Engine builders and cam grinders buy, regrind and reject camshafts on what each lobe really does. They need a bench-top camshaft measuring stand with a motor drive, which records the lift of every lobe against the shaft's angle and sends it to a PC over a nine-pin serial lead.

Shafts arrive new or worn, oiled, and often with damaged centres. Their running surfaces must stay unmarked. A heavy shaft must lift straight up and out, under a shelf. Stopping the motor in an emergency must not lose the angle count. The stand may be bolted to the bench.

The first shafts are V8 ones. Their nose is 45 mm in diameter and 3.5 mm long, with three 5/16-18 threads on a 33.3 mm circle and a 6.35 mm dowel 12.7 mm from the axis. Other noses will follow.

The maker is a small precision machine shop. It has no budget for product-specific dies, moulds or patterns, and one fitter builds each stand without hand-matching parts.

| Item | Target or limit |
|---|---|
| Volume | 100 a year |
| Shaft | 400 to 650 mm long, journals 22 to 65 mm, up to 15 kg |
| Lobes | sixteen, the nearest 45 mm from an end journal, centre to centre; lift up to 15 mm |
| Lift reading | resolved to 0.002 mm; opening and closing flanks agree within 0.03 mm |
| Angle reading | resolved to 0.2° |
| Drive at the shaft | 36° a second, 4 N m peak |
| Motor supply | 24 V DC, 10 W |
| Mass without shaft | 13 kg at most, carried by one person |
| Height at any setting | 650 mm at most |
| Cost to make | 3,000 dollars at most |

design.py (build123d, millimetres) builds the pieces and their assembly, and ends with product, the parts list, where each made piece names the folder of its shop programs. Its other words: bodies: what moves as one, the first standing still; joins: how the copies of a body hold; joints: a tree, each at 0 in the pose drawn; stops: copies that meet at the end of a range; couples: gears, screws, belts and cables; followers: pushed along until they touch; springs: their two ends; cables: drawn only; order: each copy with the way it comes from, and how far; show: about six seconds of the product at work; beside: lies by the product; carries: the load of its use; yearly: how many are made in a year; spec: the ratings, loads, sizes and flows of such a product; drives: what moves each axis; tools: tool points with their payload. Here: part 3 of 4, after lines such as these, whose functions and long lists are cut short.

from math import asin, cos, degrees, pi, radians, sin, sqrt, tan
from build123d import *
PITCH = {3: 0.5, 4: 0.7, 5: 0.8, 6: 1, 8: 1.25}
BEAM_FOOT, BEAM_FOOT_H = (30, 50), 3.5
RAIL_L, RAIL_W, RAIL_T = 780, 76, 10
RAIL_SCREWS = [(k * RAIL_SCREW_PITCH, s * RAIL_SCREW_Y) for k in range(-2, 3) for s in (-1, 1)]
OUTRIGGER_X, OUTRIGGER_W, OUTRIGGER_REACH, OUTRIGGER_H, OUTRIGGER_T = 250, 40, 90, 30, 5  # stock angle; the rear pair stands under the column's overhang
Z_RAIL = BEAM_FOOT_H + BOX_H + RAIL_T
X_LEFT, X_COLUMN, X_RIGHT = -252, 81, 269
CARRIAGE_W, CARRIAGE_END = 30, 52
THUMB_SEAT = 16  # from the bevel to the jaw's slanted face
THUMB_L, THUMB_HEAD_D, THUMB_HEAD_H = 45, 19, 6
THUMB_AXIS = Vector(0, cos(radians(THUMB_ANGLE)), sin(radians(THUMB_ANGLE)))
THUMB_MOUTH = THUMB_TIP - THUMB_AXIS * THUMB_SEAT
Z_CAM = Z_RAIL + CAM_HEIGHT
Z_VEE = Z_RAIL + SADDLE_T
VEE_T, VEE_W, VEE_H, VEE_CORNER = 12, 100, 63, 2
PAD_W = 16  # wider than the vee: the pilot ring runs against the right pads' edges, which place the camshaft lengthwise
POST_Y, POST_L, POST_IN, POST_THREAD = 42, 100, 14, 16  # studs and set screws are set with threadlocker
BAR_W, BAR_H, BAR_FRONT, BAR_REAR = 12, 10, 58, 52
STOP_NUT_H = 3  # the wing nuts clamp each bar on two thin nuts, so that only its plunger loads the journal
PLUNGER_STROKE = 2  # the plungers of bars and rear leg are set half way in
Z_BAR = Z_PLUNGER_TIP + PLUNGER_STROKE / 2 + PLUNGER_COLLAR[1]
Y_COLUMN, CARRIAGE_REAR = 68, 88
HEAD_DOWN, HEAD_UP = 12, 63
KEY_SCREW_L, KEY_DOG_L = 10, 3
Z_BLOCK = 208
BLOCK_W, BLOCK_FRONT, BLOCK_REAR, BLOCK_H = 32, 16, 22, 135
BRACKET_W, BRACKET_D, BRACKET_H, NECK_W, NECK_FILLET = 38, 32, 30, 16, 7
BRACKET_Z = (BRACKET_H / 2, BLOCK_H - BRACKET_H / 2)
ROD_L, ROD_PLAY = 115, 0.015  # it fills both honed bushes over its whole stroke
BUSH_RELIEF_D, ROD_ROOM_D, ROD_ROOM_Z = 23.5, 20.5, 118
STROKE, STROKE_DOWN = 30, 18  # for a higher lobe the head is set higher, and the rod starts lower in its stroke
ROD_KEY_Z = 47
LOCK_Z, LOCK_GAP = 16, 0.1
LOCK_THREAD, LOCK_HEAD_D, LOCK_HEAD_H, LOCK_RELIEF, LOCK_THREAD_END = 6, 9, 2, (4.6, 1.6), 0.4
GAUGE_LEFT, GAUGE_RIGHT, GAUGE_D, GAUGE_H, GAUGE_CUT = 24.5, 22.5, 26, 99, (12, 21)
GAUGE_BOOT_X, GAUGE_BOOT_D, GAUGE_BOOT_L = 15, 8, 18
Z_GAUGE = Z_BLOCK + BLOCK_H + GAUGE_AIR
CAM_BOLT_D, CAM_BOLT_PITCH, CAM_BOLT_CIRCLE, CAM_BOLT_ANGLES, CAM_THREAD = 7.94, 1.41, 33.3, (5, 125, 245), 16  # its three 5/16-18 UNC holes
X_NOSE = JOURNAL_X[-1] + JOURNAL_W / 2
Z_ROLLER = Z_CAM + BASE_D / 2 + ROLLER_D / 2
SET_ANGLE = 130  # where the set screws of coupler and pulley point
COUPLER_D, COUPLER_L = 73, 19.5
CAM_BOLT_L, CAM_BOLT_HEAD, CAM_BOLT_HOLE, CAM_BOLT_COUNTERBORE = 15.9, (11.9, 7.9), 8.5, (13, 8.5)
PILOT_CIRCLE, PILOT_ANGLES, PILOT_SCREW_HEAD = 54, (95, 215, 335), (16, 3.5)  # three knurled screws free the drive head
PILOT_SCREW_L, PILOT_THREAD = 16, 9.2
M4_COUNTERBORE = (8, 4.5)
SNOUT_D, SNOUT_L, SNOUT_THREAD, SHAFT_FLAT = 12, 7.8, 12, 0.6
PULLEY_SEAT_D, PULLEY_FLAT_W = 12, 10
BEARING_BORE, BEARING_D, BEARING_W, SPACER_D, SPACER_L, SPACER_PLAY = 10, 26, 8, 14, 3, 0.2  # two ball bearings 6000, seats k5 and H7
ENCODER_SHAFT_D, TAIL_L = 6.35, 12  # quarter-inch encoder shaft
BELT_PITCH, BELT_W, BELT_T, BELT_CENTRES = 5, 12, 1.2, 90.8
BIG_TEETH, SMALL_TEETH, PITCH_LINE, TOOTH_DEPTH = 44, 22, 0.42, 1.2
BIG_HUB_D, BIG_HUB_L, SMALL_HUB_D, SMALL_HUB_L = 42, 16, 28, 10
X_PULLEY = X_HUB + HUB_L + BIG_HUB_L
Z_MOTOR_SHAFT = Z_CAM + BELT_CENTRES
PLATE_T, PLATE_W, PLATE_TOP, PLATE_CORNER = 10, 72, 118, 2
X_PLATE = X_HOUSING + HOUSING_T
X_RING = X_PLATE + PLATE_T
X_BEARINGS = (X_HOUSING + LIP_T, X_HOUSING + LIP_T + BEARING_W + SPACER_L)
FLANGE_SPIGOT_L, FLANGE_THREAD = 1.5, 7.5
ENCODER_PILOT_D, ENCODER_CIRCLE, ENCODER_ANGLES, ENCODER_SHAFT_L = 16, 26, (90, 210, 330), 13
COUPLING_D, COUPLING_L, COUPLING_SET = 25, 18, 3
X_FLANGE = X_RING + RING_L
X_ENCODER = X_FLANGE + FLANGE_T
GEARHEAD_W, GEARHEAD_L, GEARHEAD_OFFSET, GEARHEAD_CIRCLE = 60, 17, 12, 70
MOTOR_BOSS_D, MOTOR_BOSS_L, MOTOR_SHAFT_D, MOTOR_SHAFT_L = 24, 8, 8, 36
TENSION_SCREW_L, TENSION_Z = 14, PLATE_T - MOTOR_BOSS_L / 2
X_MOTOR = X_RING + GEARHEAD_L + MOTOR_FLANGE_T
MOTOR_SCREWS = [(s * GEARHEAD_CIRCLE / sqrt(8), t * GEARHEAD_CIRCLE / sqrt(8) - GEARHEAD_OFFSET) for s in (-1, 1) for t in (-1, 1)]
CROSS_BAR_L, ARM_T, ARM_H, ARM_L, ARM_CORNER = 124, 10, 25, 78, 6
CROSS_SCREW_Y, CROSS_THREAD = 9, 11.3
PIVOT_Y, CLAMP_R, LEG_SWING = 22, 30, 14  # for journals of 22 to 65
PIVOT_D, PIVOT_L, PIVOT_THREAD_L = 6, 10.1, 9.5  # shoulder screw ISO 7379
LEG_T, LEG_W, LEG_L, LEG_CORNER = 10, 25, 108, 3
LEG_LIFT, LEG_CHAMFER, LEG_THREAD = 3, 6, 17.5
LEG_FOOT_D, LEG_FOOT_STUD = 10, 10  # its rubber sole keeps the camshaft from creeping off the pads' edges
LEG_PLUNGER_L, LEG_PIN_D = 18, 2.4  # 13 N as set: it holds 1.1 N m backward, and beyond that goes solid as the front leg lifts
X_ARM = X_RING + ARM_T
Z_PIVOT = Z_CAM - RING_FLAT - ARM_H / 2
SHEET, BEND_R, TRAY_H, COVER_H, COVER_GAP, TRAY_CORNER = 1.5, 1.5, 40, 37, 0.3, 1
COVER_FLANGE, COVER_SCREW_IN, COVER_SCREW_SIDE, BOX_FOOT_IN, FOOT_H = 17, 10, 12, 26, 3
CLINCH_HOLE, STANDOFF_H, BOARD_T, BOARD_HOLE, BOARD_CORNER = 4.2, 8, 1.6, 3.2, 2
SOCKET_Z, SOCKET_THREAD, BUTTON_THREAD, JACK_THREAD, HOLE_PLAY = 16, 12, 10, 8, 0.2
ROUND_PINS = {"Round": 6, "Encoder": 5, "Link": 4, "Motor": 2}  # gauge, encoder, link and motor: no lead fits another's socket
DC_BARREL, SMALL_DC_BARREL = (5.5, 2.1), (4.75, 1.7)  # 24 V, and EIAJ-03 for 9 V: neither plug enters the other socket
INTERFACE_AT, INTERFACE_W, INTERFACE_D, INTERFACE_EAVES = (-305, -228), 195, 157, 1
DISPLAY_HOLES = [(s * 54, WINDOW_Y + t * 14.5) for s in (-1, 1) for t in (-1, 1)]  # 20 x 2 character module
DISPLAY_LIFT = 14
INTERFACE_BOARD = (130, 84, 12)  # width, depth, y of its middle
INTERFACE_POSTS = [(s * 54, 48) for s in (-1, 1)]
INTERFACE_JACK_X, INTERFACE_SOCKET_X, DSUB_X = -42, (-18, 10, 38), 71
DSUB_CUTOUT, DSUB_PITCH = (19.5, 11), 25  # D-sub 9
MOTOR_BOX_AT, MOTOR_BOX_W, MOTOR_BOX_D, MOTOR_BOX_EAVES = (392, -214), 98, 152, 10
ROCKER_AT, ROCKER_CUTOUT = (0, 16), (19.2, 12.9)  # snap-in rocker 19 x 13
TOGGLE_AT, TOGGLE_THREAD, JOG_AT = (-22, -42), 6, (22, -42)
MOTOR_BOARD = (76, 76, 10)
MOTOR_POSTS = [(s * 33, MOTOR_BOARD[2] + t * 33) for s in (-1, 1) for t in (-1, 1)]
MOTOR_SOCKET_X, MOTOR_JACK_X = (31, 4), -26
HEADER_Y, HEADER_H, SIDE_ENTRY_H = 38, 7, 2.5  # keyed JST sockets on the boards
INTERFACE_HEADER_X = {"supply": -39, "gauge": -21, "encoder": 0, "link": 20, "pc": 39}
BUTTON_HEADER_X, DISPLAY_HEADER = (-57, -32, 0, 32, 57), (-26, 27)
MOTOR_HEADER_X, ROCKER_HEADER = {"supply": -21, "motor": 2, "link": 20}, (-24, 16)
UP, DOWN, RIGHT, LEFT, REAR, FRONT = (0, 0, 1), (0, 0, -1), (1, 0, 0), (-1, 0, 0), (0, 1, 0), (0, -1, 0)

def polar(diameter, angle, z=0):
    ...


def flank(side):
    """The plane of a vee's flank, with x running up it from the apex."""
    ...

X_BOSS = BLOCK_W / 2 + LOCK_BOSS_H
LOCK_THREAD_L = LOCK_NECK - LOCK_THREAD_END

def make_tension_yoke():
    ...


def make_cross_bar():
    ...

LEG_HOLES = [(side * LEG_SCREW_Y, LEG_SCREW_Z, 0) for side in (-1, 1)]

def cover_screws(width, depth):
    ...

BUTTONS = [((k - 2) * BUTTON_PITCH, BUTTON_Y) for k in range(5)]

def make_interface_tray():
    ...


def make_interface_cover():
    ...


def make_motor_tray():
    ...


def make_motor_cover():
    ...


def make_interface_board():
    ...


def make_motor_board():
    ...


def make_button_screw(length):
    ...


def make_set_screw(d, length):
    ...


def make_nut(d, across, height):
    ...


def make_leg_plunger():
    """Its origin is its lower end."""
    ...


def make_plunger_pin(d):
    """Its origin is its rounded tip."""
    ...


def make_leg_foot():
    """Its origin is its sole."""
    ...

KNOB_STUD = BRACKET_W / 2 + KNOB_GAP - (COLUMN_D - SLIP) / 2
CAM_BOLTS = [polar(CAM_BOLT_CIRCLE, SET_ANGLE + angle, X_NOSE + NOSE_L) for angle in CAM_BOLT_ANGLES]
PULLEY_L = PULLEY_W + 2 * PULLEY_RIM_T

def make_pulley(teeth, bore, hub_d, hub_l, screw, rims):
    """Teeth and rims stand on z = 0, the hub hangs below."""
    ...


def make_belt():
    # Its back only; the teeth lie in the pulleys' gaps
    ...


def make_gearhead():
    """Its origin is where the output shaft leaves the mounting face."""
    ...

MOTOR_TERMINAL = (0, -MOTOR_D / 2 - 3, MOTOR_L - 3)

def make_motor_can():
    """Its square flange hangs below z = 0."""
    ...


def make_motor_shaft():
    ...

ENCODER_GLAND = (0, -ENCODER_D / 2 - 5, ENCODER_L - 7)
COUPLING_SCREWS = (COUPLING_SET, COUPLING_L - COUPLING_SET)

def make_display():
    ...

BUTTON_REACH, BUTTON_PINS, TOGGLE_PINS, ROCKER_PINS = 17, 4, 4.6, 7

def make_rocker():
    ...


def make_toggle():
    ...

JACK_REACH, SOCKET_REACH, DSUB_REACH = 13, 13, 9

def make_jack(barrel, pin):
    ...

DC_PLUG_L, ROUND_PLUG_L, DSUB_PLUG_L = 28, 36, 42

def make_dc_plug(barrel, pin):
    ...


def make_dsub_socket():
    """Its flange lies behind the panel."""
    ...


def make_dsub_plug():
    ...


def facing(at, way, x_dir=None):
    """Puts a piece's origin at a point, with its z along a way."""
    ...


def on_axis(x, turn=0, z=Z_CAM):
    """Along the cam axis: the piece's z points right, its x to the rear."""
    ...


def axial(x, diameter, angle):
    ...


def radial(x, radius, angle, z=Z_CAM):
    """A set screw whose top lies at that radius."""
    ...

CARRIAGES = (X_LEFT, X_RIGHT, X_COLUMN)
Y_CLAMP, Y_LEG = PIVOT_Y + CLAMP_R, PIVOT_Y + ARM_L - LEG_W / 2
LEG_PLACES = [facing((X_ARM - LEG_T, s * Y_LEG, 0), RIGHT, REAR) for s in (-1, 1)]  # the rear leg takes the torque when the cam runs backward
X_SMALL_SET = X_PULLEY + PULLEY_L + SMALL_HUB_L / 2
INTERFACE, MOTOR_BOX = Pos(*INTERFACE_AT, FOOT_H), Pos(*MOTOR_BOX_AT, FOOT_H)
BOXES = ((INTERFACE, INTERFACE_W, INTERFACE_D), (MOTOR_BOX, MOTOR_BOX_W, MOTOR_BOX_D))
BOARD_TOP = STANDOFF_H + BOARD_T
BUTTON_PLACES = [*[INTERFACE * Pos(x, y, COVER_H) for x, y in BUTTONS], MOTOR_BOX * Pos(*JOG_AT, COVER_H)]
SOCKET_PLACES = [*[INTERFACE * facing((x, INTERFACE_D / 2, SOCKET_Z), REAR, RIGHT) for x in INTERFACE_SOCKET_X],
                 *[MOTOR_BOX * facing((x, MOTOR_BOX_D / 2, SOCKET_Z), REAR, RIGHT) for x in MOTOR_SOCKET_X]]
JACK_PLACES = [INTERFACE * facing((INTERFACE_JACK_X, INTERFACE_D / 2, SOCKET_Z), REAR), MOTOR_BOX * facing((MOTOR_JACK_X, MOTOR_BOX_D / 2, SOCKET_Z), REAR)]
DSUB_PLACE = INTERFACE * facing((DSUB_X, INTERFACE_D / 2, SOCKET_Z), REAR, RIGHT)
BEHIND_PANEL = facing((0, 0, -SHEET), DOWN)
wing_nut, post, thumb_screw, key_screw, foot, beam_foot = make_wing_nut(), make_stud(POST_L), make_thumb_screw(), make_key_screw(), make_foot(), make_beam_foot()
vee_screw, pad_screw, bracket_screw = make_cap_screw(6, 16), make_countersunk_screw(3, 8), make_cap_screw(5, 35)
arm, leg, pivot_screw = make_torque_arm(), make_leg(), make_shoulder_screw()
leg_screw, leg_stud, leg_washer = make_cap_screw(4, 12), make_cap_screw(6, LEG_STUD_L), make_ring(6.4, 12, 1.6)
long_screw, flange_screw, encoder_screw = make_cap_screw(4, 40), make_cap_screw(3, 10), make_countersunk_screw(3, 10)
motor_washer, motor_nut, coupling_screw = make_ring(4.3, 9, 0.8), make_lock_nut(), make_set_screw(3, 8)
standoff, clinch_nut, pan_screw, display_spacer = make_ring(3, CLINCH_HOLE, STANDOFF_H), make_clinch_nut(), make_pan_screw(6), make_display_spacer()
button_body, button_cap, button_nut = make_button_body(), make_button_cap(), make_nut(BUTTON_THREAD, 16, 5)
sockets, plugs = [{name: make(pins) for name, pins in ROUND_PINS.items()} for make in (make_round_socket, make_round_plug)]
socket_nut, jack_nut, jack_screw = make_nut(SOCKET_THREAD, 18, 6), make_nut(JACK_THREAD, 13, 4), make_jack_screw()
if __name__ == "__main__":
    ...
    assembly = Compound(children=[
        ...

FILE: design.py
        *[facing(axial(X_FLANGE - FLANGE_SPIGOT_L + 0.05, ENCODER_CIRCLE, a), LEFT) * encoder_screw for a in ENCODER_ANGLES],  # Encoder screw
        on_axis(X_RING, z=Z_MOTOR_SHAFT) * make_gearhead(),  # Gearhead-1
        on_axis(X_MOTOR, z=Z_MOTOR_SHAFT - GEARHEAD_OFFSET) * make_motor_can(),  # Motor can-1
        on_axis(X_RING, 90, Z_MOTOR_SHAFT) * make_motor_shaft(),  # Motor shaft-1
        *[facing((X_MOTOR, y, Z_MOTOR_SHAFT + z), RIGHT) * long_screw for y, z in MOTOR_SCREWS],  # Motor screw
        *[facing((X_PLATE, y, Z_MOTOR_SHAFT + z), LEFT) * motor_washer for y, z in MOTOR_SCREWS],  # Motor washer
        *[facing((X_PLATE - 0.8, y, Z_MOTOR_SHAFT + z), LEFT) * motor_nut for y, z in MOTOR_SCREWS],  # Motor nut
        on_axis(X_RING - MOTOR_BOSS_L, z=Z_MOTOR_SHAFT) * make_tension_yoke(),  # Tension yoke-1
        Pos(X_PLATE + TENSION_Z, 0, Z_CAM + PLATE_TOP) * make_button_screw(TENSION_SCREW_L),  # Tension stop-1
        facing((X_PULLEY + PULLEY_L, 0, Z_MOTOR_SHAFT), LEFT, UP) * make_pulley(SMALL_TEETH, MOTOR_SHAFT_D, SMALL_HUB_D, SMALL_HUB_L, 4, rims=True),  # Motor pulley-1
        radial(X_SMALL_SET, MOTOR_SHAFT_D / 2 - SHAFT_FLAT + 10, 90, Z_MOTOR_SHAFT) * make_set_screw(4, 10),  # Motor pulley screw-1
        on_axis(X_PULLEY + (PULLEY_L - BELT_W) / 2) * make_belt(),  # Belt-1
        on_axis(X_RING, z=Z_PIVOT) * make_cross_bar(),  # Cross bar-1
        *[facing((X_RING + ARM_T / 2, s * CROSS_SCREW_Y, Z_PIVOT - ARM_H / 2), DOWN) * bracket_screw for s in (-1, 1)],  # Cross bar screw
        facing((X_ARM, -PIVOT_Y, Z_PIVOT), RIGHT, REAR) * arm,  # Torque arm-1
        facing((X_ARM + ARM_T, PIVOT_Y, Z_PIVOT), LEFT, FRONT) * arm,  # Torque arm-2
        *[facing((X_ARM, s * PIVOT_Y, Z_PIVOT), RIGHT) * pivot_screw for s in (-1, 1)],  # Pivot screw
        *[place * leg for place in LEG_PLACES],  # Leg
        *[place * facing((x, y, M4_COUNTERBORE[1]), DOWN) * leg_screw for place in LEG_PLACES for x, y, _ in LEG_HOLES],  # Leg screw
        Pos(X_ARM - LEG_T / 2, -Y_LEG, 0) * make_leg_foot(),  # Leg foot-1
        Pos(X_ARM - LEG_T / 2, Y_LEG, PLUNGER_STROKE / 2) * make_leg_plunger(),  # Leg plunger-1
        Pos(X_ARM - LEG_T / 2, Y_LEG, 0) * make_plunger_pin(LEG_PIN_D),  # Leg pin-1
        *[facing((X_RING, s * Y_CLAMP, Z_PIVOT), LEFT) * leg_stud for s in (-1, 1)],  # Leg stud
        *[facing((X_ARM + ARM_T, s * Y_CLAMP, Z_PIVOT), RIGHT) * leg_washer for s in (-1, 1)],  # Leg washer
        *[facing((X_ARM + ARM_T + 1.6, s * Y_CLAMP, Z_PIVOT), RIGHT, UP) * wing_nut for s in (-1, 1)],  # Leg wing nut
        INTERFACE * make_interface_tray(),  # Interface tray-1
        INTERFACE * make_interface_cover(),  # Interface cover-1
        INTERFACE * Pos(0, 0, STANDOFF_H) * make_interface_board(),  # Interface board-1
        MOTOR_BOX * make_motor_tray(),  # Motor tray-1
        MOTOR_BOX * make_motor_cover(),  # Motor cover-1
        MOTOR_BOX * Pos(0, 0, STANDOFF_H) * make_motor_board(),  # Motor board-1
        *[box * Pos(s * (w / 2 - BOX_FOOT_IN / 2), t * (d / 2 - BOX_FOOT_IN), 0) * foot for box, w, d in BOXES for s in (-1, 1) for t in (-1, 1)],  # Box foot
        *[box * Pos(x, y, 2 * SHEET) * clinch_nut for box, w, d in BOXES for x, y in cover_screws(w, d)],  # Clinch nut
        *[box * facing((x, y, 0), DOWN) * pan_screw for box, w, d in BOXES for x, y in cover_screws(w, d)],  # Cover screw
        *[INTERFACE * Pos(x, y, 0) * standoff for x, y in DISPLAY_HOLES + INTERFACE_POSTS],  # Standoff
        *[MOTOR_BOX * Pos(x, y, 0) * standoff for x, y in MOTOR_POSTS],  # Standoff
        *[INTERFACE * Pos(x, y, BOARD_TOP) * pan_screw for x, y in INTERFACE_POSTS],  # Board screw
        *[MOTOR_BOX * Pos(x, y, BOARD_TOP) * pan_screw for x, y in MOTOR_POSTS],  # Board screw
        *[INTERFACE * Pos(x, y, BOARD_TOP) * display_spacer for x, y in DISPLAY_HOLES],  # Display spacer
        INTERFACE * Pos(0, 0, BOARD_TOP + DISPLAY_LIFT) * make_display(),  # Display-1
        *[INTERFACE * Pos(x, y, BOARD_TOP + DISPLAY_LIFT + BOARD_T) * pan_screw for x, y in DISPLAY_HOLES],  # Display screw
        *[BUTTON_PLACES[k] * button_body for k in (0, 1, 2, 3, 5)],  # Button body
        BUTTON_PLACES[4] * button_body,  # Stop button-1
        *[place * BEHIND_PANEL * button_nut for place in BUTTON_PLACES],  # Button nut

        *[BUTTON_PLACES[k] * button_cap for k in (0, 1, 5)],  # White cap
        *[BUTTON_PLACES[k] * button_cap for k in (2, 3)],  # Black cap
        BUTTON_PLACES[4] * button_cap,  # Red cap-1
        MOTOR_BOX * Pos(*ROCKER_AT, COVER_H) * make_rocker(),  # Power switch-1
        MOTOR_BOX * Pos(*TOGGLE_AT, COVER_H) * make_toggle(),  # Direction switch-1
        MOTOR_BOX * Pos(*TOGGLE_AT, COVER_H) * make_nut(TOGGLE_THREAD, 10, 3.2),  # Switch nut-1
        SOCKET_PLACES[0] * sockets["Round"],  # Round socket-1
        SOCKET_PLACES[1] * sockets["Encoder"],  # Encoder socket-1
        *[place * sockets["Link"] for place in SOCKET_PLACES[2:4]],  # Link socket
        SOCKET_PLACES[4] * sockets["Motor"],  # Motor socket-1
        *[place * BEHIND_PANEL * socket_nut for place in SOCKET_PLACES],  # Socket nut
        SOCKET_PLACES[0] * plugs["Round"],  # Round plug-1
        SOCKET_PLACES[1] * plugs["Encoder"],  # Encoder plug-1
        *[place * plugs["Link"] for place in SOCKET_PLACES[2:4]],  # Link plug
        SOCKET_PLACES[4] * plugs["Motor"],  # Motor plug-1
        JACK_PLACES[0] * make_jack(*SMALL_DC_BARREL),  # Small DC socket-1
        JACK_PLACES[1] * make_jack(*DC_BARREL),  # DC socket-1
        *[place * BEHIND_PANEL * jack_nut for place in JACK_PLACES],  # DC socket nut
        JACK_PLACES[0] * make_dc_plug(*SMALL_DC_BARREL),  # Small DC plug-1
        JACK_PLACES[1] * make_dc_plug(*DC_BARREL),  # DC plug-1
        DSUB_PLACE * make_dsub_socket(),  # PC socket-1
        *[DSUB_PLACE * Pos(s * DSUB_PITCH / 2, 0, 0) * jack_screw for s in (-1, 1)],  # Jack screw
        DSUB_PLACE * make_dsub_plug(),  # PC plug-1
    ])


# ---------------------------------------------------------------- product


def made(folder, material, finish, **more):
    return {"folder": folder, "material": material, "finish": finish, **more}


def bought(name, finish=None, **more):
    return {"bought": name, **({"finish": finish} if finish else {}), **more}


def thread(male, d, pitch, start, end):
    return {"male": male, "d": d, "pitch": pitch, "from": list(start), "to": list(end)}


def copies(name, *numbers):
    return [f"{name}-{n}" for n in numbers]


ALUMINIUM, SHEET_METAL, BLACK = "aluminium 6061-T6", "aluminium 5052-H32", "black anodised"
GAUGE = "linear gauge sensor, 30 mm stroke, 1 um, 5 V quadrature, stem 15"
GEARMOTOR = "DC motor 24 V 8 W, 60 mm frame, geared 250:1 to 12 rpm"
ENCODER = "incremental rotary encoder, 3600 pulses, 5 V, shaft 6.35"
ROLLER = "precision ball bearing 626, 6 x 19 x 6, class P4, clearance C3"  # its outer ring's run-out is read as lift, and its pin is a tight fit
PUSH_BUTTON = "square panel push button switch 24 V 1 A, M10x0.75"
STOP_BUTTON = "square panel stop switch, latching, break contact, 24 V 1 A, M10x0.75"
BAR_PLUNGER = "press-fit spring plunger 6 x 7 with acetal pin, stroke 2, 6 to 12 N"
LEG_PLUNGER = "spring plunger M5x18 with pin and locking patch, stroke 2, 6 to 20 N"

PIECES = {
    "Beam": made("beam", "aluminium 6063-T6", BLACK),
    "Rail": made("rail", ALUMINIUM, BLACK),
    "Outrigger": made("outrigger", "aluminium 6063-T6", BLACK),
    "Saddle": made("saddle", ALUMINIUM, BLACK),
    "Vee plate": made("vee_plate", "mild steel S235", "blackened steel"),
    "Vee pad": made("vee_pad", "phosphor bronze", "bronze"),
    "Hold-down bar": made("hold_down_bar", "steel C45", "blackened steel"),
    "Column carriage": made("column_carriage", ALUMINIUM, BLACK),
    "Column": made("column", "hardened shaft steel", "polished steel"),
    "Bracket": made("bracket", ALUMINIUM, BLACK),
    "Guide block": made("guide_block", ALUMINIUM, BLACK),
    "Lower bush": made("lower_bush", "phosphor bronze", "bronze"),
    "Upper bush": made("upper_bush", "phosphor bronze", "bronze"),
    "Follower rod": made("follower_rod", "steel C45", "polished steel"),
    "Follower spring": made("follower_spring", "spring steel", "steel"),
    "Follower tip": made("follower_tip", "stainless steel 303", "stainless steel"),
    "Lock screw": made("lock_screw", "alloy steel 42CrMo4", "zinc steel", threads=[thread(True, LOCK_THREAD, PITCH[LOCK_THREAD], (0, 0, 0), (0, 0, LOCK_THREAD_L))]),
    "Lock lever": made("lock_lever", "brass C360", "brass"),
    "Gauge collar": made("gauge_collar", "brass C360", "brass"),
    "Coupler": made("coupler", ALUMINIUM, "aluminium"),
    "Pilot ring": made("pilot_ring", "stainless steel 303", "stainless steel"),
    "Spindle": made("spindle", "steel C45", "blackened steel"),
    "Inner spacer": made("inner_spacer", "stainless steel 303", "stainless steel"),
    "Outer spacer": made("outer_spacer", "stainless steel 303", "stainless steel"),
    "Bearing housing": made("bearing_housing", ALUMINIUM, BLACK),
    "Drive plate": made("drive_plate", ALUMINIUM, BLACK),
    "Tension yoke": made("tension_yoke", ALUMINIUM, BLACK),
    "Coupling housing": made("coupling_housing", ALUMINIUM, BLACK),
    "Encoder flange": made("encoder_flange", ALUMINIUM, "aluminium"),
    "Cross bar": made("cross_bar", ALUMINIUM, BLACK),
    "Torque arm": made("torque_arm", ALUMINIUM, BLACK),
    "Leg": made("leg", ALUMINIUM, "aluminium"),
    "Interface tray": made("interface_tray", SHEET_METAL, "black paint"),
    "Interface cover": made("interface_cover", SHEET_METAL, "aluminium"),
    "Interface board": made("interface_board", "FR4", "green plastic"),
    "Motor tray": made("motor_tray", SHEET_METAL, "black paint"),
    "Motor cover": made("motor_cover", SHEET_METAL, "aluminium"),
    "Motor board": made("motor_board", "FR4", "green plastic"),
    "Camshaft": bought("V8 billet camshaft under test", "polished steel", material="steel",
                       threads=[thread(False, CAM_BOLT_D, CAM_BOLT_PITCH, (x, y, z), (x, y, z - CAM_THREAD)) for x, y, z in CAM_BOLTS]),
    "Cam bolt": bought("socket cap screw 5/16-18 UNC x 5/8", "blackened steel", material="steel", grams=11,
                       threads=[thread(True, CAM_BOLT_D, CAM_BOLT_PITCH, (0, 0, 0), (0, 0, -CAM_BOLT_L))]),
    "Gauge body": bought(GAUGE, "#cfc8ac paint", grams=190),
    "Gauge cap": bought(GAUGE, "aluminium", grams=8),
    "Gauge boot": bought(GAUGE, "black rubber", grams=2),
    "Gauge spindle": bought(GAUGE, "polished steel", grams=30),
    "Gearhead": bought(GEARMOTOR, "aluminium", grams=230),
    "Motor can": bought(GEARMOTOR, "#26282c paint", grams=320),
    "Motor shaft": bought(GEARMOTOR, "steel", grams=20),
    "Encoder body": bought(ENCODER, "aluminium", grams=85,
                           threads=[thread(False, 3, PITCH[3], polar(ENCODER_CIRCLE, a), polar(ENCODER_CIRCLE, a, 7)) for a in ENCODER_ANGLES]),
    "Encoder shaft": bought(ENCODER, "steel", grams=6),
    "Encoder coupling": bought("helical beam coupling 25 x 18, bores 6.35", "aluminium", material="aluminium", grams=20,
                               threads=[thread(False, 3, PITCH[3], (COUPLING_D / 2, 0, z), (ENCODER_SHAFT_D / 2, 0, z)) for z in COUPLING_SCREWS]),
    "Spindle pulley": bought("timing pulley T5, 44 teeth, without rims, bore 12", "aluminium", material="aluminium", grams=180,
                             threads=[thread(False, 5, PITCH[5], (BIG_HUB_D / 2, 0, -BIG_HUB_L / 2), (PULLEY_SEAT_D / 2, 0, -BIG_HUB_L / 2))]),
    "Motor pulley": bought("timing pulley T5, 22 teeth, acetal with metal insert, bore 8", "#e6dfc0 plastic", grams=30,
                           threads=[thread(False, 4, PITCH[4], (SMALL_HUB_D / 2, 0, -SMALL_HUB_L / 2), (MOTOR_SHAFT_D / 2, 0, -SMALL_HUB_L / 2))]),
    "Belt": bought("toothed belt 12 T5 350", "#3c3f42 rubber", material="rubber", grams=10),
    "Bearing inner ring": bought("BEARING 6000"),
    "Bearing outer ring": bought("BEARING 6000"),
    "Roller inner ring": bought(ROLLER, "steel", material="steel"),
    "Roller": bought(ROLLER, "steel", material="steel"),
    "Wave washer": bought("wave spring washer for a 26 mm bearing, 1.5 free, 40 N at 0.5", "steel", material="spring steel"),
    "Thumb screw": bought("knurled thumb screw M6x45 with brass tip", "blackened steel", material="steel", grams=12,
                          threads=[thread(True, 6, PITCH[6], (0, 0, 2.8), (0, 0, THUMB_L))]),
    "Head knob": bought("fluted knob 36 with M6 stud and brass tip", "black plastic", grams=25,
                        threads=[thread(True, 6, PITCH[6], (0, 0, 1.8), (0, 0, KNOB_STUD - 4))]),
    "Key screw": bought("dog point set screw ISO 4028 M6x10 with locking patch", "steel", material="steel", grams=2,
                        threads=[thread(True, 6, PITCH[6], (0, 0, 0), (0, 0, KEY_DOG_L + 1 - KEY_SCREW_L))]),
    "Pivot screw": bought("shoulder screw ISO 7379 6 x 10, M5, with locking patch", "zinc steel", material="steel", grams=6,
                          threads=[thread(True, 5, PITCH[5], (0, 0, 0), (0, 0, -PIVOT_THREAD_L))]),
    "Circlip": bought("circlip DIN 471 10 x 1", "blackened steel", material="spring steel", grams=0.3, flexible=True),
    "Roller shim": bought("shim ring 6 x 10 x 0.3", "steel", material="steel", grams=0.1),
    "Spindle washer": bought("large washer ISO 7093, 5.3 x 15 x 1.2", "zinc steel", material="steel", grams=1.5),
    "Pilot screw": bought("flat knurled thumb screw DIN 653 M4x16", "nickel", material="steel", grams=7,
                          threads=[thread(True, 4, PITCH[4], (0, 0, 0), (0, 0, -PILOT_SCREW_L))]),
    "Hold-down plunger": bought(BAR_PLUNGER, "stainless steel", grams=0.9),
    "Hold-down pad": bought(BAR_PLUNGER, "white plastic", grams=0.1),
    "Leg plunger": bought(LEG_PLUNGER, "blackened steel", grams=1.8, threads=[thread(True, 5, PITCH[5], (0, 0, 0), (0, 0, LEG_PLUNGER_L))]),
    "Leg pin": bought(LEG_PLUNGER, "steel", grams=0.2),
    "Leg foot": bought("foot 10 x 3 with rubber sole and M5x10 stud", "blackened steel", material="steel", grams=2,
                       threads=[thread(True, 5, PITCH[5], (0, 0, LEG_LIFT), (0, 0, LEG_LIFT + LEG_FOOT_STUD))]),
    "Beam foot": bought("self-adhesive rubber pad 50 x 30 x 3.5 with centre hole 9", "black rubber", material="rubber", grams=6),
    "Box foot": bought("FOOT 10x3"),
    "Post": bought("ROD M6x100"),
    "Wing nut": bought("DIN315 M6"),
    "Stop nut": bought("ISO4035 M6"),
    "Leg wing nut": bought("DIN315 M6"),
    "Leg stud": bought("ISO4762 M6x30"),
    "Lever washer": bought("ORING 6x2.5"),
    "Leg washer": bought("ISO7089 M6"),
    "Spring seat": bought("ISO7089 M10"),
    "Vee dowel": bought("ISO2338 4x16"),
    "Rail dowel": bought("ISO2338 4x10"),
    "Drive pin": bought("ISO2338 4x10"),
    "Roller pin": bought("ISO2338 6x16"),
    "Vee screw": bought("ISO4762 M6x16"),
    "Column screw": bought("ISO4762 M8x30"),
    "Bracket screw": bought("ISO4762 M5x35"),
    "Cross bar screw": bought("ISO4762 M5x35"),
    "Leg screw": bought("ISO4762 M4x12"),
    "Rail screw": bought("ISO4762 M4x10"),
    "Outrigger screw": bought("ISO4762 M5x12"),
    "Spindle screw": bought("ISO4762 M5x12"),
    "Housing screw": bought("ISO4762 M4x40"),
    "Motor screw": bought("ISO4762 M4x40"),
    "Flange screw": bought("ISO4762 M3x10"),
    "Pad screw": bought("ISO10642 M3x8"),
    "Encoder screw": bought("ISO10642 M3x10"),
    "Column set screw": bought("ISO4026 M5x10"),
    "Tip set screw": bought("ISO4026 M4x6"),
    "Collar set screw": bought("ISO4026 M4x6"),
    "Coupler set screw": bought("ISO4026 M4x25"),
    "Spindle pulley screw": bought("ISO4026 M5x12"),
    "Motor pulley screw": bought("ISO4026 M4x10"),
    "Coupling screw": bought("ISO4026 M3x8"),
    "Tension stop": bought("ISO7380 M4x14", "zinc steel"),
    "Motor washer": bought("ISO7089 M4"),
    "Motor nut": bought("ISO10511 M4"),
    "Clinch nut": bought("CLINCH M3"),
    "Standoff": bought("STANDOFF M3x8"),
    "Cover screw": bought("ISO7045 M3x6"),
    "Board screw": bought("ISO7045 M3x6"),
    "Display screw": bought("ISO7045 M3x6"),
    "Display spacer": bought("hexagon spacer M3x14, male and female", "brass", material="brass", grams=3,
                             threads=[thread(True, 3, PITCH[3], (0, 0, 0), (0, 0, -6)), thread(False, 3, PITCH[3], (0, 0, DISPLAY_LIFT), (0, 0, DISPLAY_LIFT - 7))]),
    "Display": bought("LCD module 20 x 2, 5 V 0.1 W", "#5d5a34 plastic", grams=45),
    "Button body": bought(PUSH_BUTTON, "black plastic", grams=4, threads=[thread(True, BUTTON_THREAD, 0.75, (0, 0, 0), (0, 0, -8))]),
    "White cap": bought(PUSH_BUTTON, "white plastic", grams=0.5),
    "Black cap": bought(PUSH_BUTTON, "black plastic", grams=0.5),
    "Stop button": bought(STOP_BUTTON, "black plastic", grams=4, threads=[thread(True, BUTTON_THREAD, 0.75, (0, 0, 0), (0, 0, -8))]),
    "Red cap": bought(STOP_BUTTON, "#d8281e plastic", grams=0.5),
    "Button nut": bought("ISO4035 M10x0.75"),
    "Power switch": bought("SWITCH rocker"),
    "Direction switch": bought("miniature toggle switch, changeover, 30 V 3 A, M6x0.75", "nickel", grams=4,
                               threads=[thread(True, TOGGLE_THREAD, 0.75, (0, 0, 6), (0, 0, -SHEET))]),
    "Switch nut": bought("ISO4035 M6x0.75"),
    **{f"{name} socket": bought(f"keyed round panel socket, {pins} pins, 5 A, M12x1", "nickel", grams=7,
                                threads=[thread(True, SOCKET_THREAD, 1, (0, 0, 0), (0, 0, -9)), thread(True, SOCKET_THREAD, 1, (0, 0, 7), (0, 0, 1.5))])
       for name, pins in ROUND_PINS.items()},
    **{f"{name} plug": bought(f"keyed round cable plug with cord grip, {pins} pins, 5 A", "nickel", grams=12, threads=[thread(False, SOCKET_THREAD, 1, (0, 0, 2), (0, 0, 7))])
       for name, pins in ROUND_PINS.items()},
    "Socket nut": bought("ISO4035 M12x1"),
    "DC socket": bought("JACK 5.5x2.1"),
    "DC socket nut": bought("ISO4035 M8x1"),
    "DC plug": bought("moulded DC plug 5.5 x 2.1 of the wall adapter's lead", "black plastic", grams=5),
    "Small DC socket": bought("DC panel socket EIAJ-03, 4.75 x 1.7, 2 A, M8x1", "black plastic", grams=3,
                              threads=[thread(True, JACK_THREAD, 1, (0, 0, 0), (0, 0, -8))]),
    "Small DC plug": bought("moulded DC plug EIAJ-03, 4.75 x 1.7, of the wall adapter's lead", "black plastic", grams=5),
    "PC socket": bought("D-sub 9 panel socket", "nickel", grams=8,
                        threads=[thread(False, 3, PITCH[3], (s * DSUB_PITCH / 2, 0, -SHEET), (s * DSUB_PITCH / 2, 0, -SHEET - 3)) for s in (-1, 1)]),
    "Jack screw": bought("D-sub jack screw M3", "nickel", material="brass", grams=1, threads=[thread(True, 3, PITCH[3], (0, 0, 0), (0, 0, -5))]),
    "PC plug": bought("moulded D-sub 9 plug of the serial lead", "#c9c6b8 plastic", grams=20),
}
PIECES["Guide block"]["threads"] = [thread(False, LOCK_THREAD, PITCH[LOCK_THREAD], (X_BOSS, 0, LOCK_Z), (BUSH_RELIEF_D / 2, 0, LOCK_Z))]

BODIES = {
    "frame": ["Beam-1"],
    "drive head": ["Drive plate-1", "Bearing housing-1", *copies("Bearing outer ring", 1, 2), "Outer spacer-1", "Wave washer-1", "Coupling housing-1", *copies("Housing screw", 1, 2, 3),
                   "Encoder flange-1", *copies("Flange screw", 1, 2, 3, 4), "Encoder body-1", *copies("Encoder screw", 1, 2, 3), "Gearhead-1", "Motor can-1",
                   *[c for piece in ("Motor screw", "Motor washer", "Motor nut") for c in copies(piece, 1, 2, 3, 4)], "Tension yoke-1", "Tension stop-1", "Belt-1",
                   "Cross bar-1", *[c for piece in ("Cross bar screw", "Pivot screw", "Leg stud") for c in copies(piece, 1, 2)]],
    **{name: [f"Saddle-{n}", f"Vee plate-{n}", *[c for piece in ("Vee dowel", "Vee screw", "Vee pad", "Post") for c in copies(piece, 2 * n - 1, 2 * n)],
              *copies("Pad screw", *range(4 * n - 3, 4 * n + 1))] for n, name in ((1, "left support"), (2, "right support"))},
    "left bar": ["Hold-down bar-1", "Hold-down plunger-1"],
    "right bar": ["Hold-down bar-2", "Hold-down plunger-2"],
    "left pad": ["Hold-down pad-1"],
    "right pad": ["Hold-down pad-2"],
    **{f"wing nut {n}": [f"Wing nut-{n}"] for n in (1, 2, 3, 4)},
    **{f"stop nut {n}": [f"Stop nut-{n}"] for n in (1, 2, 3, 4)},
    "left thumb screw": ["Thumb screw-1"],
    "right thumb screw": ["Thumb screw-2"],
    "column thumb screw": ["Thumb screw-3"],
    "column": ["Column carriage-1", "Column-1", "Column screw-1", "Column set screw-1"],
    "head": ["Guide block-1", *[c for piece in ("Bracket", "Bracket screw", "Key screw") for c in copies(piece, 1, 2)],
             "Lower bush-1", "Upper bush-1", "Lever washer-1", "Spring seat-1", "Follower spring-1", "Gauge collar-1", "Collar set screw-1", "Gauge body-1", "Gauge cap-1", "Gauge boot-1"],
    "knob": ["Head knob-1"],
    "lock lever": ["Lock screw-1", "Lock lever-1"],
    "follower": ["Follower rod-1", "Follower tip-1", "Tip set screw-1", "Roller pin-1", "Roller inner ring-1", *copies("Roller shim", 1, 2)],
    "roller": ["Roller-1"],
    "gauge spindle": ["Gauge spindle-1"],
    "cam": ["Camshaft-1", "Coupler-1", "Pilot ring-1", *copies("Cam bolt", 1, 2, 3), *copies("Pilot screw", 1, 2, 3), "Drive pin-1", "Coupler set screw-1",
            "Spindle-1", "Spindle washer-1", "Spindle screw-1", "Spindle pulley-1", "Spindle pulley screw-1", *copies("Bearing inner ring", 1, 2), "Inner spacer-1", "Circlip-1",
            "Encoder coupling-1", *copies("Coupling screw", 1, 2), "Encoder shaft-1"],
    "motor shaft": ["Motor shaft-1", "Motor pulley-1", "Motor pulley screw-1"],
    "front leg": ["Torque arm-1", "Leg-1", *copies("Leg screw", 1, 2), "Leg foot-1"],
    "rear leg": ["Torque arm-2", "Leg-2", *copies("Leg screw", 3, 4), "Leg plunger-1"],
    "leg pin": ["Leg pin-1"],
    **{f"{name} leg nut": [f"Leg wing nut-{n}", f"Leg washer-{n}"] for n, name in ((1, "front"), (2, "rear"))},
}


def joint(name, kind, on, moves, at, axis, ends=None, **more):
    return {"name": name, "type": kind, "on": on, "moves": moves, "at": list(at), "axis": list(axis), **({"range": ends} if ends else {}), **more}


TURN = 360
NUT_LIFT, HEAD_CLEAR, SWING = 40, 30, 90
STOP_NUT_DROP = Z_BAR - STOP_NUT_H - Z_VEE - VEE_H
PLUNGER_ENDS = (-PLUNGER_STROKE / 2, PLUNGER_STROKE / 2)
LOCK_ANGLE = round(LOCK_GAP / PITCH[LOCK_THREAD] * TURN)
DRIVE_ROCK = round(degrees(PLUNGER_STROKE / 2 / Y_LEG), 2)
SIDES = (("left", X_LEFT, (1, 2)), ("right", X_RIGHT, (3, 4)))
JOINTS = [
    joint("drive head", "hinge", "frame", "drive head", (X_RIGHT, 0, Z_CAM), RIGHT, (-DRIVE_ROCK, 0), holds_by="load"),
    joint("cam", "hinge", "drive head", "cam", (X_BEARINGS[0] + BEARING_W, 0, Z_CAM), RIGHT),
    joint("motor", "hinge", "drive head", "motor shaft", (X_RING, 0, Z_MOTOR_SHAFT), RIGHT),
    joint("left support", "slide", "frame", "left support", (X_LEFT, 0, Z_RAIL), RIGHT, (-RAIL_L / 2 - X_LEFT - CARRIAGE_W / 2, X_COLUMN - X_LEFT - CARRIAGE_W),
          after={"left clamp": TURN}, comes_out=True, holds_by=["Thumb screw-1", "Rail-1"]),
    # With the camshaft out, the right support too slides off the rail; its range ends at the pilot ring
    joint("right support", "slide", "frame", "right support", (X_RIGHT, 0, Z_RAIL), RIGHT, (X_COLUMN - X_RIGHT + CARRIAGE_W, X_NOSE - X_RIGHT - PAD_W / 2),
          after={"right clamp": TURN, "head.slide": HEAD_CLEAR, "knob": TURN}, holds_by=["Thumb screw-2", "Rail-1"]),
    joint("column", "slide", "frame", "column", (X_COLUMN, 0, Z_RAIL), RIGHT, (X_LEFT - X_COLUMN + CARRIAGE_W, X_RIGHT - X_COLUMN - CARRIAGE_W),
          after={"column clamp": TURN, "knob": TURN, "head.slide": HEAD_CLEAR}, holds_by=["Thumb screw-3", "Rail-1"]),
    # The ring groove lets the head turn further than its lead does; the range is the lead's
    joint("head", "turn-slide", "column", "head", (X_COLUMN, Y_COLUMN, Z_BLOCK + BLOCK_H / 2), UP, {"slide": (-HEAD_DOWN, HEAD_UP), "turn": (-SWING, SWING)},
          after={"knob": TURN, "head.slide": HEAD_UP}, holds_by=["Head knob-1", "Column-1"]),
    joint("follower", "slide", "head", "follower", (X_COLUMN, 0, Z_BLOCK + ROD_KEY_Z), UP, (-STROKE_DOWN, STROKE - STROKE_DOWN)),
    joint("gauge", "slide", "head", "gauge spindle", (X_COLUMN, 0, Z_GAUGE), UP, (-STROKE_DOWN, STROKE - STROKE_DOWN)),
    joint("roller", "hinge", "follower", "roller", (X_COLUMN, 0, Z_ROLLER), RIGHT),
    joint("knob", "screw", "head", "knob", (X_COLUMN + BRACKET_W / 2, Y_COLUMN, Z_BLOCK + BRACKET_Z[0]), RIGHT, (0, 9 * TURN), pitch=PITCH[6], comes_out=True),
    joint("follower lock", "screw", "head", "lock lever", (X_COLUMN + X_BOSS, 0, Z_BLOCK + LOCK_Z), RIGHT, (-LOCK_ANGLE, 9 * TURN), pitch=PITCH[LOCK_THREAD], comes_out=True),
    *[joint(f"{name} clamp", "screw", on, f"{name} thumb screw", THUMB_MOUTH + Vector(x, 0, Z_RAIL), -THUMB_AXIS, (0, 14 * TURN), pitch=PITCH[6], comes_out=True)
      for name, on, x in zip(("left", "right", "column"), ("left support", "right support", "column"), CARRIAGES)],
    *[joint(f"wing nut {n}", "screw", f"{name} support", f"wing nut {n}", (x, s * POST_Y, Z_BAR + BAR_H), UP, (0, 41 * TURN), pitch=PITCH[6], comes_out=True)
      for name, x, nuts in SIDES for n, s in zip(nuts, (-1, 1))],
    *[joint(f"stop nut {n}", "screw", f"{name} support", f"stop nut {n}", (x, s * POST_Y, Z_BAR), UP, (-STOP_NUT_DROP * TURN, 0), pitch=PITCH[6])
      for name, x, nuts in SIDES for n, s in zip(nuts, (-1, 1))],
    *[joint(f"{name} bar", "turn-slide", f"{name} support", f"{name} bar", (x, POST_Y, Z_BAR), UP, {"slide": (0, NUT_LIFT), "turn": (-SWING, 0)},
            after={f"wing nut {n}": NUT_LIFT * TURN for n in nuts}, holds_by="hand")  # with its nuts run up, it drops back on the stop nuts
      for name, x, nuts in SIDES],
    *[joint(f"{name} pad", "slide", f"{name} bar", f"{name} pad", (x, 0, Z_BAR), UP, PLUNGER_ENDS) for name, x, _ in SIDES],
    *[step for n, name, s in ((1, "front", -1), (2, "rear", 1)) for step in (
        joint(f"{name} leg nut", "screw", "drive head", f"{name} leg nut", (X_ARM + ARM_T, s * Y_CLAMP, Z_PIVOT), RIGHT, (0, 10 * TURN), pitch=PITCH[6], comes_out=True),
        joint(f"{name} leg", "hinge", "drive head", f"{name} leg", (X_ARM, s * PIVOT_Y, Z_PIVOT), RIGHT, (-LEG_SWING, LEG_SWING), after={f"{name} leg nut": TURN},
              lifted=True, holds_by=[f"Leg washer-{n}", f"Torque arm-{n}"]))],
    joint("leg pin", "slide", "rear leg", "leg pin", (X_ARM - LEG_T / 2, Y_LEG, LEG_LIFT), UP, PLUNGER_ENDS, lifted=True, holds_by="load"),
]

CAPPED = list(zip([*copies("Button body", 1, 2, 3, 4), "Stop button-1", "Button body-5"], [*copies("White cap", 1, 2), *copies("Black cap", 1, 2), "Red cap-1", "White cap-3"]))
JOINS = [
    *[[f"Beam foot-{n}", "Beam-1", "glue"] for n in (1, 2, 3, 4)],
    *[[f"Beam foot-{n + 4}", f"Outrigger-{n}", "glue"] for n in (1, 2, 3, 4)],
    *[[f"Rail dowel-{n}", "Beam-1", "press"] for n in (1, 2)],
    *[[f"Vee dowel-{n}", f"Saddle-{(n + 1) // 2}", "press"] for n in (1, 2, 3, 4)],
    *[pair for n in (1, 2) for pair in (
        [f"Hold-down plunger-{n}", f"Hold-down bar-{n}", "press"],
        [f"Bearing inner ring-{n}", "Spindle-1", "press"])],
    ["Lower bush-1", "Guide block-1", "glue"],
    ["Upper bush-1", "Guide block-1", "glue"],
    ["Lock screw-1", "Lock lever-1", "press"],
    ["Roller pin-1", "Follower tip-1", "press"],
    ["Roller inner ring-1", "Roller pin-1", "press"],
    ["Drive pin-1", "Coupler-1", "press"],
    ["Circlip-1", "Spindle-1", "snap"],
    *[[f"Box foot-{n}", "Interface tray-1" if n <= 4 else "Motor tray-1", "glue"] for n in range(1, 9)],
    *[[f"Clinch nut-{n}", "Interface cover-1" if n <= 4 else "Motor cover-1", "press"] for n in range(1, 9)],
    *[[f"Standoff-{n}", "Interface tray-1" if n <= 6 else "Motor tray-1", "press"] for n in range(1, 11)],
    *[[cap, button, "press"] for button, cap in CAPPED],
    ["Power switch-1", "Motor cover-1", "snap"],
    *[[f"{name} plug-1", f"{name} socket-1", "press"] for name in ("Small DC", "DC")],  # held by their contacts' springs
    ["PC plug-1", "PC socket-1", "press"],  # held by its contacts' springs
]


def put(what, way=None, travel=20, **more):
    return {"put": [what] if isinstance(what, str) else what, **({"from": list(way), "travel": travel} if way else {}), **more}


def group(name, *steps):
    return {"group": name, "steps": list(steps)}


def support_steps(n):
    pair = (2 * n - 1, 2 * n)
    pads = [step for k, side in zip(pair, (-1, 1))
            for step in (put(f"Vee pad-{k}", flank(side).z_dir), put(copies("Pad screw", 2 * k - 1, 2 * k), flank(side).z_dir))]
    return [group(f"bar {n}", put(f"Hold-down bar-{n}"), put([f"Hold-down plunger-{n}", f"Hold-down pad-{n}"], DOWN)),
            group(f"support {n}", put(f"Saddle-{n}"), put(copies("Vee dowel", *pair), UP), put(f"Vee plate-{n}", UP), put(copies("Vee screw", *pair), DOWN, 45),
                  *pads, put(copies("Post", *pair), UP), put(copies("Stop nut", *pair), UP, 60))]


def panel_steps(buttons, button_nuts, sockets, socket_nuts, jack, jack_nut):
    return [*[put(list(button), UP, 25) for button in buttons], put(copies("Button nut", *button_nuts), DOWN), put(sockets, REAR),
            put(copies("Socket nut", *socket_nuts), FRONT), put(jack, REAR), put(f"DC socket nut-{jack_nut}", FRONT)]


SET_WAY = (0, *polar(2, SET_ANGLE)[:2])
ORDER = [
    put("Beam-1"),
    put(copies("Rail dowel", 1, 2), UP),
    put("Rail-1", UP),
    put(copies("Rail screw", *range(1, len(RAIL_SCREWS) + 1)), DOWN, 65),
    put(copies("Outrigger", 1, 2), REAR),
    put(copies("Outrigger", 3, 4), FRONT),
    put(copies("Outrigger screw", 1, 2, 3, 4), REAR),
    put(copies("Outrigger screw", 5, 6, 7, 8), FRONT),
    put(copies("Beam foot", *range(1, 9)), DOWN),
    *support_steps(1),
    *support_steps(2),
    group("column", put("Column carriage-1"), put("Column-1", UP, 35), put("Column screw-1", DOWN, 35), put("Column set screw-1", REAR)),
    put("@column", RIGHT, RAIL_L / 2 - X_COLUMN + CARRIAGE_W),
    put("@support 1", LEFT, RAIL_L / 2 + X_LEFT + CARRIAGE_W),
    put("@support 2", RIGHT, RAIL_L / 2 - X_RIGHT + CARRIAGE_W),
    put(copies("Thumb screw", 1, 2, 3), -THUMB_AXIS, THUMB_SEAT),
    group("workpiece", put("Camshaft-1"), put("Pilot ring-1", RIGHT), put(copies("Cam bolt", 1, 2, 3), RIGHT, 30)),
    put("@workpiece", UP, 250),
    put("@bar 1", UP, 60),
    put("@bar 2", UP, 60),
    put(copies("Wing nut", 1, 2, 3, 4), UP, 45),
    group("tip", put("Follower tip-1"), put(["Roller inner ring-1", "Roller-1"], DOWN, 25), put(copies("Roller shim", 1, 2), DOWN, 25), put("Roller pin-1", RIGHT)),
    group("lever", put("Lock lever-1"), put("Lock screw-1", RIGHT), put("Lever washer-1", LEFT)),
    group("gauge", put(["Gauge body-1", "Gauge cap-1", "Gauge boot-1", "Gauge spindle-1"])),
    group("head", put("Guide block-1"), put("Spring seat-1", DOWN, 120), put("Upper bush-1", DOWN, 90), put("Lower bush-1", DOWN),
          put("Follower spring-1", DOWN, 120), put("Follower rod-1", DOWN, ROD_L), put("Key screw-1", REAR), put("@tip", DOWN), put("Tip set screw-1", REAR), put("@lever", RIGHT),
          put(copies("Bracket", 1, 2), REAR), put(copies("Bracket screw", 1, 2), REAR, 75), put("Gauge collar-1", UP), put("@gauge", UP, 75), put("Collar set screw-1", LEFT)),
    put("@head", UP, 200),
    put("Key screw-2", RIGHT),
    put("Head knob-1", RIGHT),
    group("coupler", put("Coupler-1"), put("Drive pin-1", LEFT)),
    group("spindle", put("Spindle-1"), put("Spindle pulley-1", RIGHT, 80), put("Spindle pulley screw-1", SET_WAY), put("Bearing housing-1", RIGHT, 45),
          put(["Bearing inner ring-1", "Bearing outer ring-1"], RIGHT, 40), put(["Inner spacer-1", "Outer spacer-1"], RIGHT, 35),
          put(["Bearing inner ring-2", "Bearing outer ring-2"], RIGHT, 30), put("Circlip-1", RIGHT), put("Wave washer-1", RIGHT)),
    group("encoder", put(["Encoder body-1", "Encoder shaft-1"]), put("Encoder flange-1", LEFT), put(copies("Encoder screw", 1, 2, 3), LEFT),
          put("Encoder coupling-1", LEFT), put("Coupling screw-2", REAR)),
    group("gearmotor", put(["Gearhead-1", "Motor can-1", "Motor shaft-1"]), put("Tension yoke-1", LEFT, 40)),
    # The belt goes on with the motor at the bottom of its slots; the motor's screws are tightened once the tension screw has drawn it up
    group("drive head", put("Drive plate-1"), put("@gearmotor", RIGHT, 45), put(copies("Motor screw", 1, 2, 3, 4), RIGHT, 45),
          put(copies("Motor washer", 1, 2, 3, 4), LEFT), put(copies("Motor nut", 1, 2, 3, 4), LEFT),
          put("Motor pulley-1", LEFT, 30), put("Motor pulley screw-1", UP), put("@spindle", LEFT, 50), put("Coupling housing-1", RIGHT, 60),
          put(copies("Housing screw", 1, 2, 3), RIGHT, 45), put("Belt-1", in_place="threaded"), put("Tension stop-1", UP), put("@encoder", RIGHT, 30),
          put(copies("Flange screw", 1, 2, 3, 4), RIGHT), put("Coupling screw-1", REAR, 40), put("@coupler", LEFT), put("Coupler set screw-1", SET_WAY, 35),
          put("Spindle washer-1", LEFT), put("Spindle screw-1", LEFT, 30), put("Cross bar-1", DOWN), put(copies("Cross bar screw", 1, 2), DOWN, 40),
          put(copies("Leg stud", 1, 2), LEFT, 35),
          *[step for n in (1, 2) for step in (group(f"leg {n}", put(f"Torque arm-{n}"), put(f"Leg-{n}", LEFT), put(copies("Leg screw", 2 * n - 1, 2 * n), LEFT)),
                                              put(f"@leg {n}", RIGHT, 35))],
          put("Leg foot-1", DOWN), put(["Leg plunger-1", "Leg pin-1"], DOWN),
          put(copies("Pivot screw", 1, 2), RIGHT, 25), put(copies("Leg washer", 1, 2), RIGHT), put(copies("Leg wing nut", 1, 2), RIGHT)),
    put("@drive head", RIGHT, 40),
    *[put(f"Pilot screw-{n}", path=[[PILOT_SCREW_L + 1, 0, 0], [0, *polar(COUPLER_D, SET_ANGLE + a)[:2]]]) for n, a in enumerate(PILOT_ANGLES, 1)],
    group("interface cover", put("Interface cover-1"), put(copies("Clinch nut", 1, 2, 3, 4), UP, 10),
          *panel_steps(CAPPED[:5], (1, 2, 3, 4, 5), ["Round socket-1", "Encoder socket-1", "Link socket-1"], (1, 2, 3), "Small DC socket-1", 1),
          put("PC socket-1", FRONT), put(copies("Jack screw", 1, 2), REAR)),
    group("interface box", put("Interface tray-1"), put(copies("Standoff", *range(1, 7)), DOWN), put("Interface board-1", UP), put(copies("Board screw", 1, 2), UP),
          put(copies("Display spacer", 1, 2, 3, 4), UP), put("Display-1", UP), put(copies("Display screw", 1, 2, 3, 4), UP), put("@interface cover", UP, 45),
          put(copies("Cover screw", 1, 2, 3, 4), DOWN), put(copies("Box foot", 1, 2, 3, 4), DOWN),
          put(["Round plug-1", "Encoder plug-1", "Link plug-1", "Small DC plug-1", "PC plug-1"], REAR)),
    group("motor cover", put("Motor cover-1"), put(copies("Clinch nut", 5, 6, 7, 8), UP, 10),
          *panel_steps(CAPPED[5:], (6,), ["Link socket-2", "Motor socket-1"], (4, 5), "DC socket-1", 2),
          put("Power switch-1", UP, 25), put("Direction switch-1", DOWN), put("Switch nut-1", UP)),
    group("motor box", put("Motor tray-1"), put(copies("Standoff", *range(7, 11)), DOWN), put("Motor board-1", UP), put(copies("Board screw", 3, 4, 5, 6), UP),
          put("@motor cover", UP, 45), put(copies("Cover screw", 5, 6, 7, 8), DOWN), put(copies("Box foot", 5, 6, 7, 8), DOWN),
          put(["Link plug-2", "Motor plug-1", "DC plug-1"], REAR)),
    put("@interface box", UP, 60),
    put("@motor box", UP, 60),
]


def lead(d, finish, *points):
    """A cable through (place, way) on the frame, or (place, way, body)."""
    return {"d": d, "finish": finish, "through": [[body[0] if body else "frame", list(at), list(Vector(way).normalized())] for at, way, *body in points]}


def inside(box, d, finish, *points):
    return lead(d, finish, *[(box.position + Vector(at), way) for at, way in points])


def rear_wires(box, depth, x, reach, header, count):
    """From a socket's solder cups to its plug on the board, through a loop that lets the cover lift."""
    y, r, way = depth / 2 - SOCKET_REACH - 12, 8, 1 if header > x else -1
    shift = way * (1.4 * count + 0.6) / 4
    loop = [((0, y, SOCKET_Z), FRONT), ((shift, y - r, SOCKET_Z + r), UP), ((2 * shift, y, SOCKET_Z + 2 * r), REAR), ((3 * shift, y + r, SOCKET_Z + r), DOWN),
            ((4 * shift, y + 2, SOCKET_Z + 1), FRONT)]
    return [inside(box, 1.2, WIRE[k], ((x + side, depth / 2 - reach, SOCKET_Z), FRONT), *[((x + side + u, v, z), heading) for (u, v, z), heading in loop],
                   ((header + side, HEADER_Y + 5, SOCKET_Z + r), FRONT), ((header + side, HEADER_Y, BOARD_TOP + HEADER_H), DOWN))
            for k in range(count) for side in [(k - (count - 1) / 2) * 1.4]]


def switch_wires(box, at, pitch, count, board, header):
    """From a switch's lugs to its plug at the board's front edge, through a loop that lets the cover lift."""
    (x, y), way = at, 1 if at[0] >= 0 else -1
    return [inside(box, 1.2, WIRE[k], ((x + side * pitch, y, COVER_H - BUTTON_REACH), DOWN), ((x + side * 2, y - 9, 13), FRONT),
                   ((x + way * 9, y - 21 + way * side * 2, 11), (way, 0, 0)), ((x + way * 18 - side * 2, y - 11, 8 + side), REAR),
                   ((header + side * 2, board[2] - board[1] / 2, BOARD_TOP + SIDE_ENTRY_H), REAR))
            for k in range(count) for side in [k - (count - 1) / 2]]


def plug_end(place, length):
    return place.position + Vector(0, length, 0)


WIRE = ("red plastic", "black plastic", "yellow plastic", "blue plastic", "white plastic")
GREY, BLACK_LEAD = "#b9b7ae plastic", "black rubber"
Z_BOOT = Z_GAUGE + GAUGE_H + GAUGE_BOOT_L
Z_LINK = BEAM_FOOT_H + OUTRIGGER_T + 2.2  # the link lies over the rear outriggers, in front of their bench bolts

# Supply rails, each from a wall adapter outside the product:
#   9 V 0.5 A: interface box's small DC socket, 350 mA fuse, 5 V 0.3 A regulator on the interface board.
#   24 V 1 A: motor box's DC socket, 500 mA fuse, rocker, stop button, bridge DRV8871 limited to 0.35 A, and its own 5 V for the switches.
# Gauge: 5 V, grey lead to the six-pin socket and the first counter.
# Encoder: 5 V, black lead to the five-pin socket and the second counter.
# Motor: black lead from the bridge's two-pin socket; it draws 0.2 A for 2 N m at the cam and 0.35 A for 4 N m, on 0.5 mm2 cores. It has no brake.
# Link: grey lead between the boxes' four-pin sockets, with the run line, ground, and the 24 V to the stop button and back, on 0.25 mm2 cores.
# Board plugs: no two JST XH sockets on one board have the same number of ways; spare ways stay empty.
#   Interface board: supply 2, computer 3, gauge 4, encoder 5, link 6, display 10. Motor board: motor 2, rocker 3, link 4, supply 5.
# Stop: the red button latches open and breaks the bridge's 24 V, whatever run line and jog button say; so do the rocker and a pulled link.
#   The counters stay powered, and the microcontroller sees the stop and drops the run line.
# Toggle and jog button: wires to the bridge's inputs. Buttons and display: wires to the microcontroller.
# The adapters' thin leads and the serial lead to the computer leave over the bench to the rear.
CABLES = [
    lead(5, GREY, ((X_COLUMN + GAUGE_BOOT_X, 0, Z_BOOT), UP, "head"), ((72, 18, 493), (-1, 0.3, 0), "head"), ((46, 24, 450), DOWN, "head"),
         ((44, 28, 385), DOWN, "head"), ((0, 90, 335), (-1, 0.8, -0.4), "head"), ((-95, 130, 235), (-0.4, 0.1, -1)), ((-150, 150, 70), (-0.5, 0, -1)),
         ((-240, 136, 2.5), LEFT), ((-400, 105, 2.5), (-1, -0.5, 0)), ((-435, 0, 2.5), FRONT), ((-350, -55, 8), (1, -0.3, 0.1)),
         (plug_end(SOCKET_PLACES[0], ROUND_PLUG_L), FRONT)),
    lead(5, BLACK_LEAD, ((X_ENCODER + ENCODER_GLAND[2], 0, Z_CAM + ENCODER_GLAND[1]), DOWN, "drive head"), ((452, -10, 92), (1, -0.2, -0.6)), ((471, -12, 58), DOWN),
         ((445, 10, 28), (-1, 0.6, -0.2)), ((412, 80, 7), (-0.2, 1, -0.1)), ((370, 120, 2.5), (-1, 0.2, 0)), ((270, 125, 2.5), LEFT), ((0, 112, 2.5), LEFT),
         ((-250, 123, 2.5), LEFT), ((-370, 85, 2.5), (-1, -0.6, 0)), ((-410, 10, 2.5), FRONT), ((-340, -42, 2.5), RIGHT), (plug_end(SOCKET_PLACES[1], ROUND_PLUG_L), FRONT)),
    lead(5, BLACK_LEAD, ((X_MOTOR + MOTOR_TERMINAL[2], 0, Z_MOTOR_SHAFT - GEARHEAD_OFFSET + MOTOR_TERMINAL[1]), RIGHT, "drive head"),
         ((476, 25, 140), (0.1, 0.3, -1)), ((434, 45, 85), (-0.7, 0, -1)), ((404, 0, 22), (-0.1, -1, -0.4)), (plug_end(SOCKET_PLACES[4], ROUND_PLUG_L), FRONT)),
    lead(4, "#7c7f80 plastic", (plug_end(SOCKET_PLACES[3], ROUND_PLUG_L), REAR), ((445, -20, 2), REAR), ((400, 32, 2), LEFT), ((360, 34, 2), (-1, 0.1, 0)), ((310, 60, 2), (-1, 0.7, 0)),
         ((270, 72, Z_LINK), (-1, 0.1, 0)), ((230, 76, Z_LINK), (-1, 0.2, 0)), ((160, 98, 2), LEFT), ((-160, 82, 2), LEFT),
         ((-230, 76, Z_LINK), (-1, -0.1, 0)), ((-270, 72, Z_LINK), (-1, -0.1, 0)), ((-330, 62, 2), (-1, -0.2, 0)), ((-396, 10, 2), FRONT),
         ((-330, -32, 2), RIGHT), (plug_end(SOCKET_PLACES[2], ROUND_PLUG_L), FRONT)),
    lead(2.5, BLACK_LEAD, (plug_end(JACK_PLACES[0], DC_PLUG_L), REAR), ((-385, -80, 1.3), (-1, 0.7, 0)), ((-448, 0, 1.3), REAR), ((-405, 125, 1.3), (1, 0.7, 0)),
         ((-250, 165, 1.3), RIGHT)),
    lead(2.5, BLACK_LEAD, (plug_end(JACK_PLACES[1], DC_PLUG_L), REAR), ((352, -68, 1.3), (-1, 1, 0)), ((322, -28, 1.3), REAR), ((322, 26, 1.3), REAR),
         ((321, 53, 6), (-0.1, 1, 0)), ((310, 90, 7), (-0.3, 1, 0)), ((285, 125, 7), (-0.7, 1, 0)), ((230, 165, 1.3), LEFT)),
    lead(5, "#c9c6b8 plastic", (plug_end(DSUB_PLACE, DSUB_PLUG_L), REAR), ((-254, -88, 24), (-1, 0.3, 0.2)), ((-350, -58, 24), (-1, 0.4, -0.1)),
         ((-440, 0, 9), (-0.5, 1, -0.1)), ((-470, 90, 2.5), REAR)),
    *[wire for x, name, count in zip(INTERFACE_SOCKET_X, ("gauge", "encoder", "link"), (4, 5, 4))
      for wire in rear_wires(INTERFACE, INTERFACE_D, x, SOCKET_REACH, INTERFACE_HEADER_X[name], count)],
    *rear_wires(INTERFACE, INTERFACE_D, INTERFACE_JACK_X, JACK_REACH, INTERFACE_HEADER_X["supply"], 2),
    *rear_wires(INTERFACE, INTERFACE_D, DSUB_X, DSUB_REACH, INTERFACE_HEADER_X["pc"], 3),
    *[wire for at, header in zip(BUTTONS, BUTTON_HEADER_X) for wire in switch_wires(INTERFACE, at, BUTTON_PINS, 2, INTERFACE_BOARD, header)],
    inside(INTERFACE, 1, "grey plastic", ((*DISPLAY_HEADER, BOARD_TOP + DISPLAY_LIFT), DOWN), ((*DISPLAY_HEADER, BOARD_TOP + HEADER_H), DOWN)),
    *[wire for x, name, count in zip(MOTOR_SOCKET_X, ("link", "motor"), (4, 2))
      for wire in rear_wires(MOTOR_BOX, MOTOR_BOX_D, x, SOCKET_REACH, MOTOR_HEADER_X[name], count)],
    *rear_wires(MOTOR_BOX, MOTOR_BOX_D, MOTOR_JACK_X, JACK_REACH, MOTOR_HEADER_X["supply"], 2),
    *switch_wires(MOTOR_BOX, TOGGLE_AT, TOGGLE_PINS, 3, MOTOR_BOARD, TOGGLE_AT[0]),
    *switch_wires(MOTOR_BOX, JOG_AT, BUTTON_PINS, 2, MOTOR_BOARD, JOG_AT[0]),
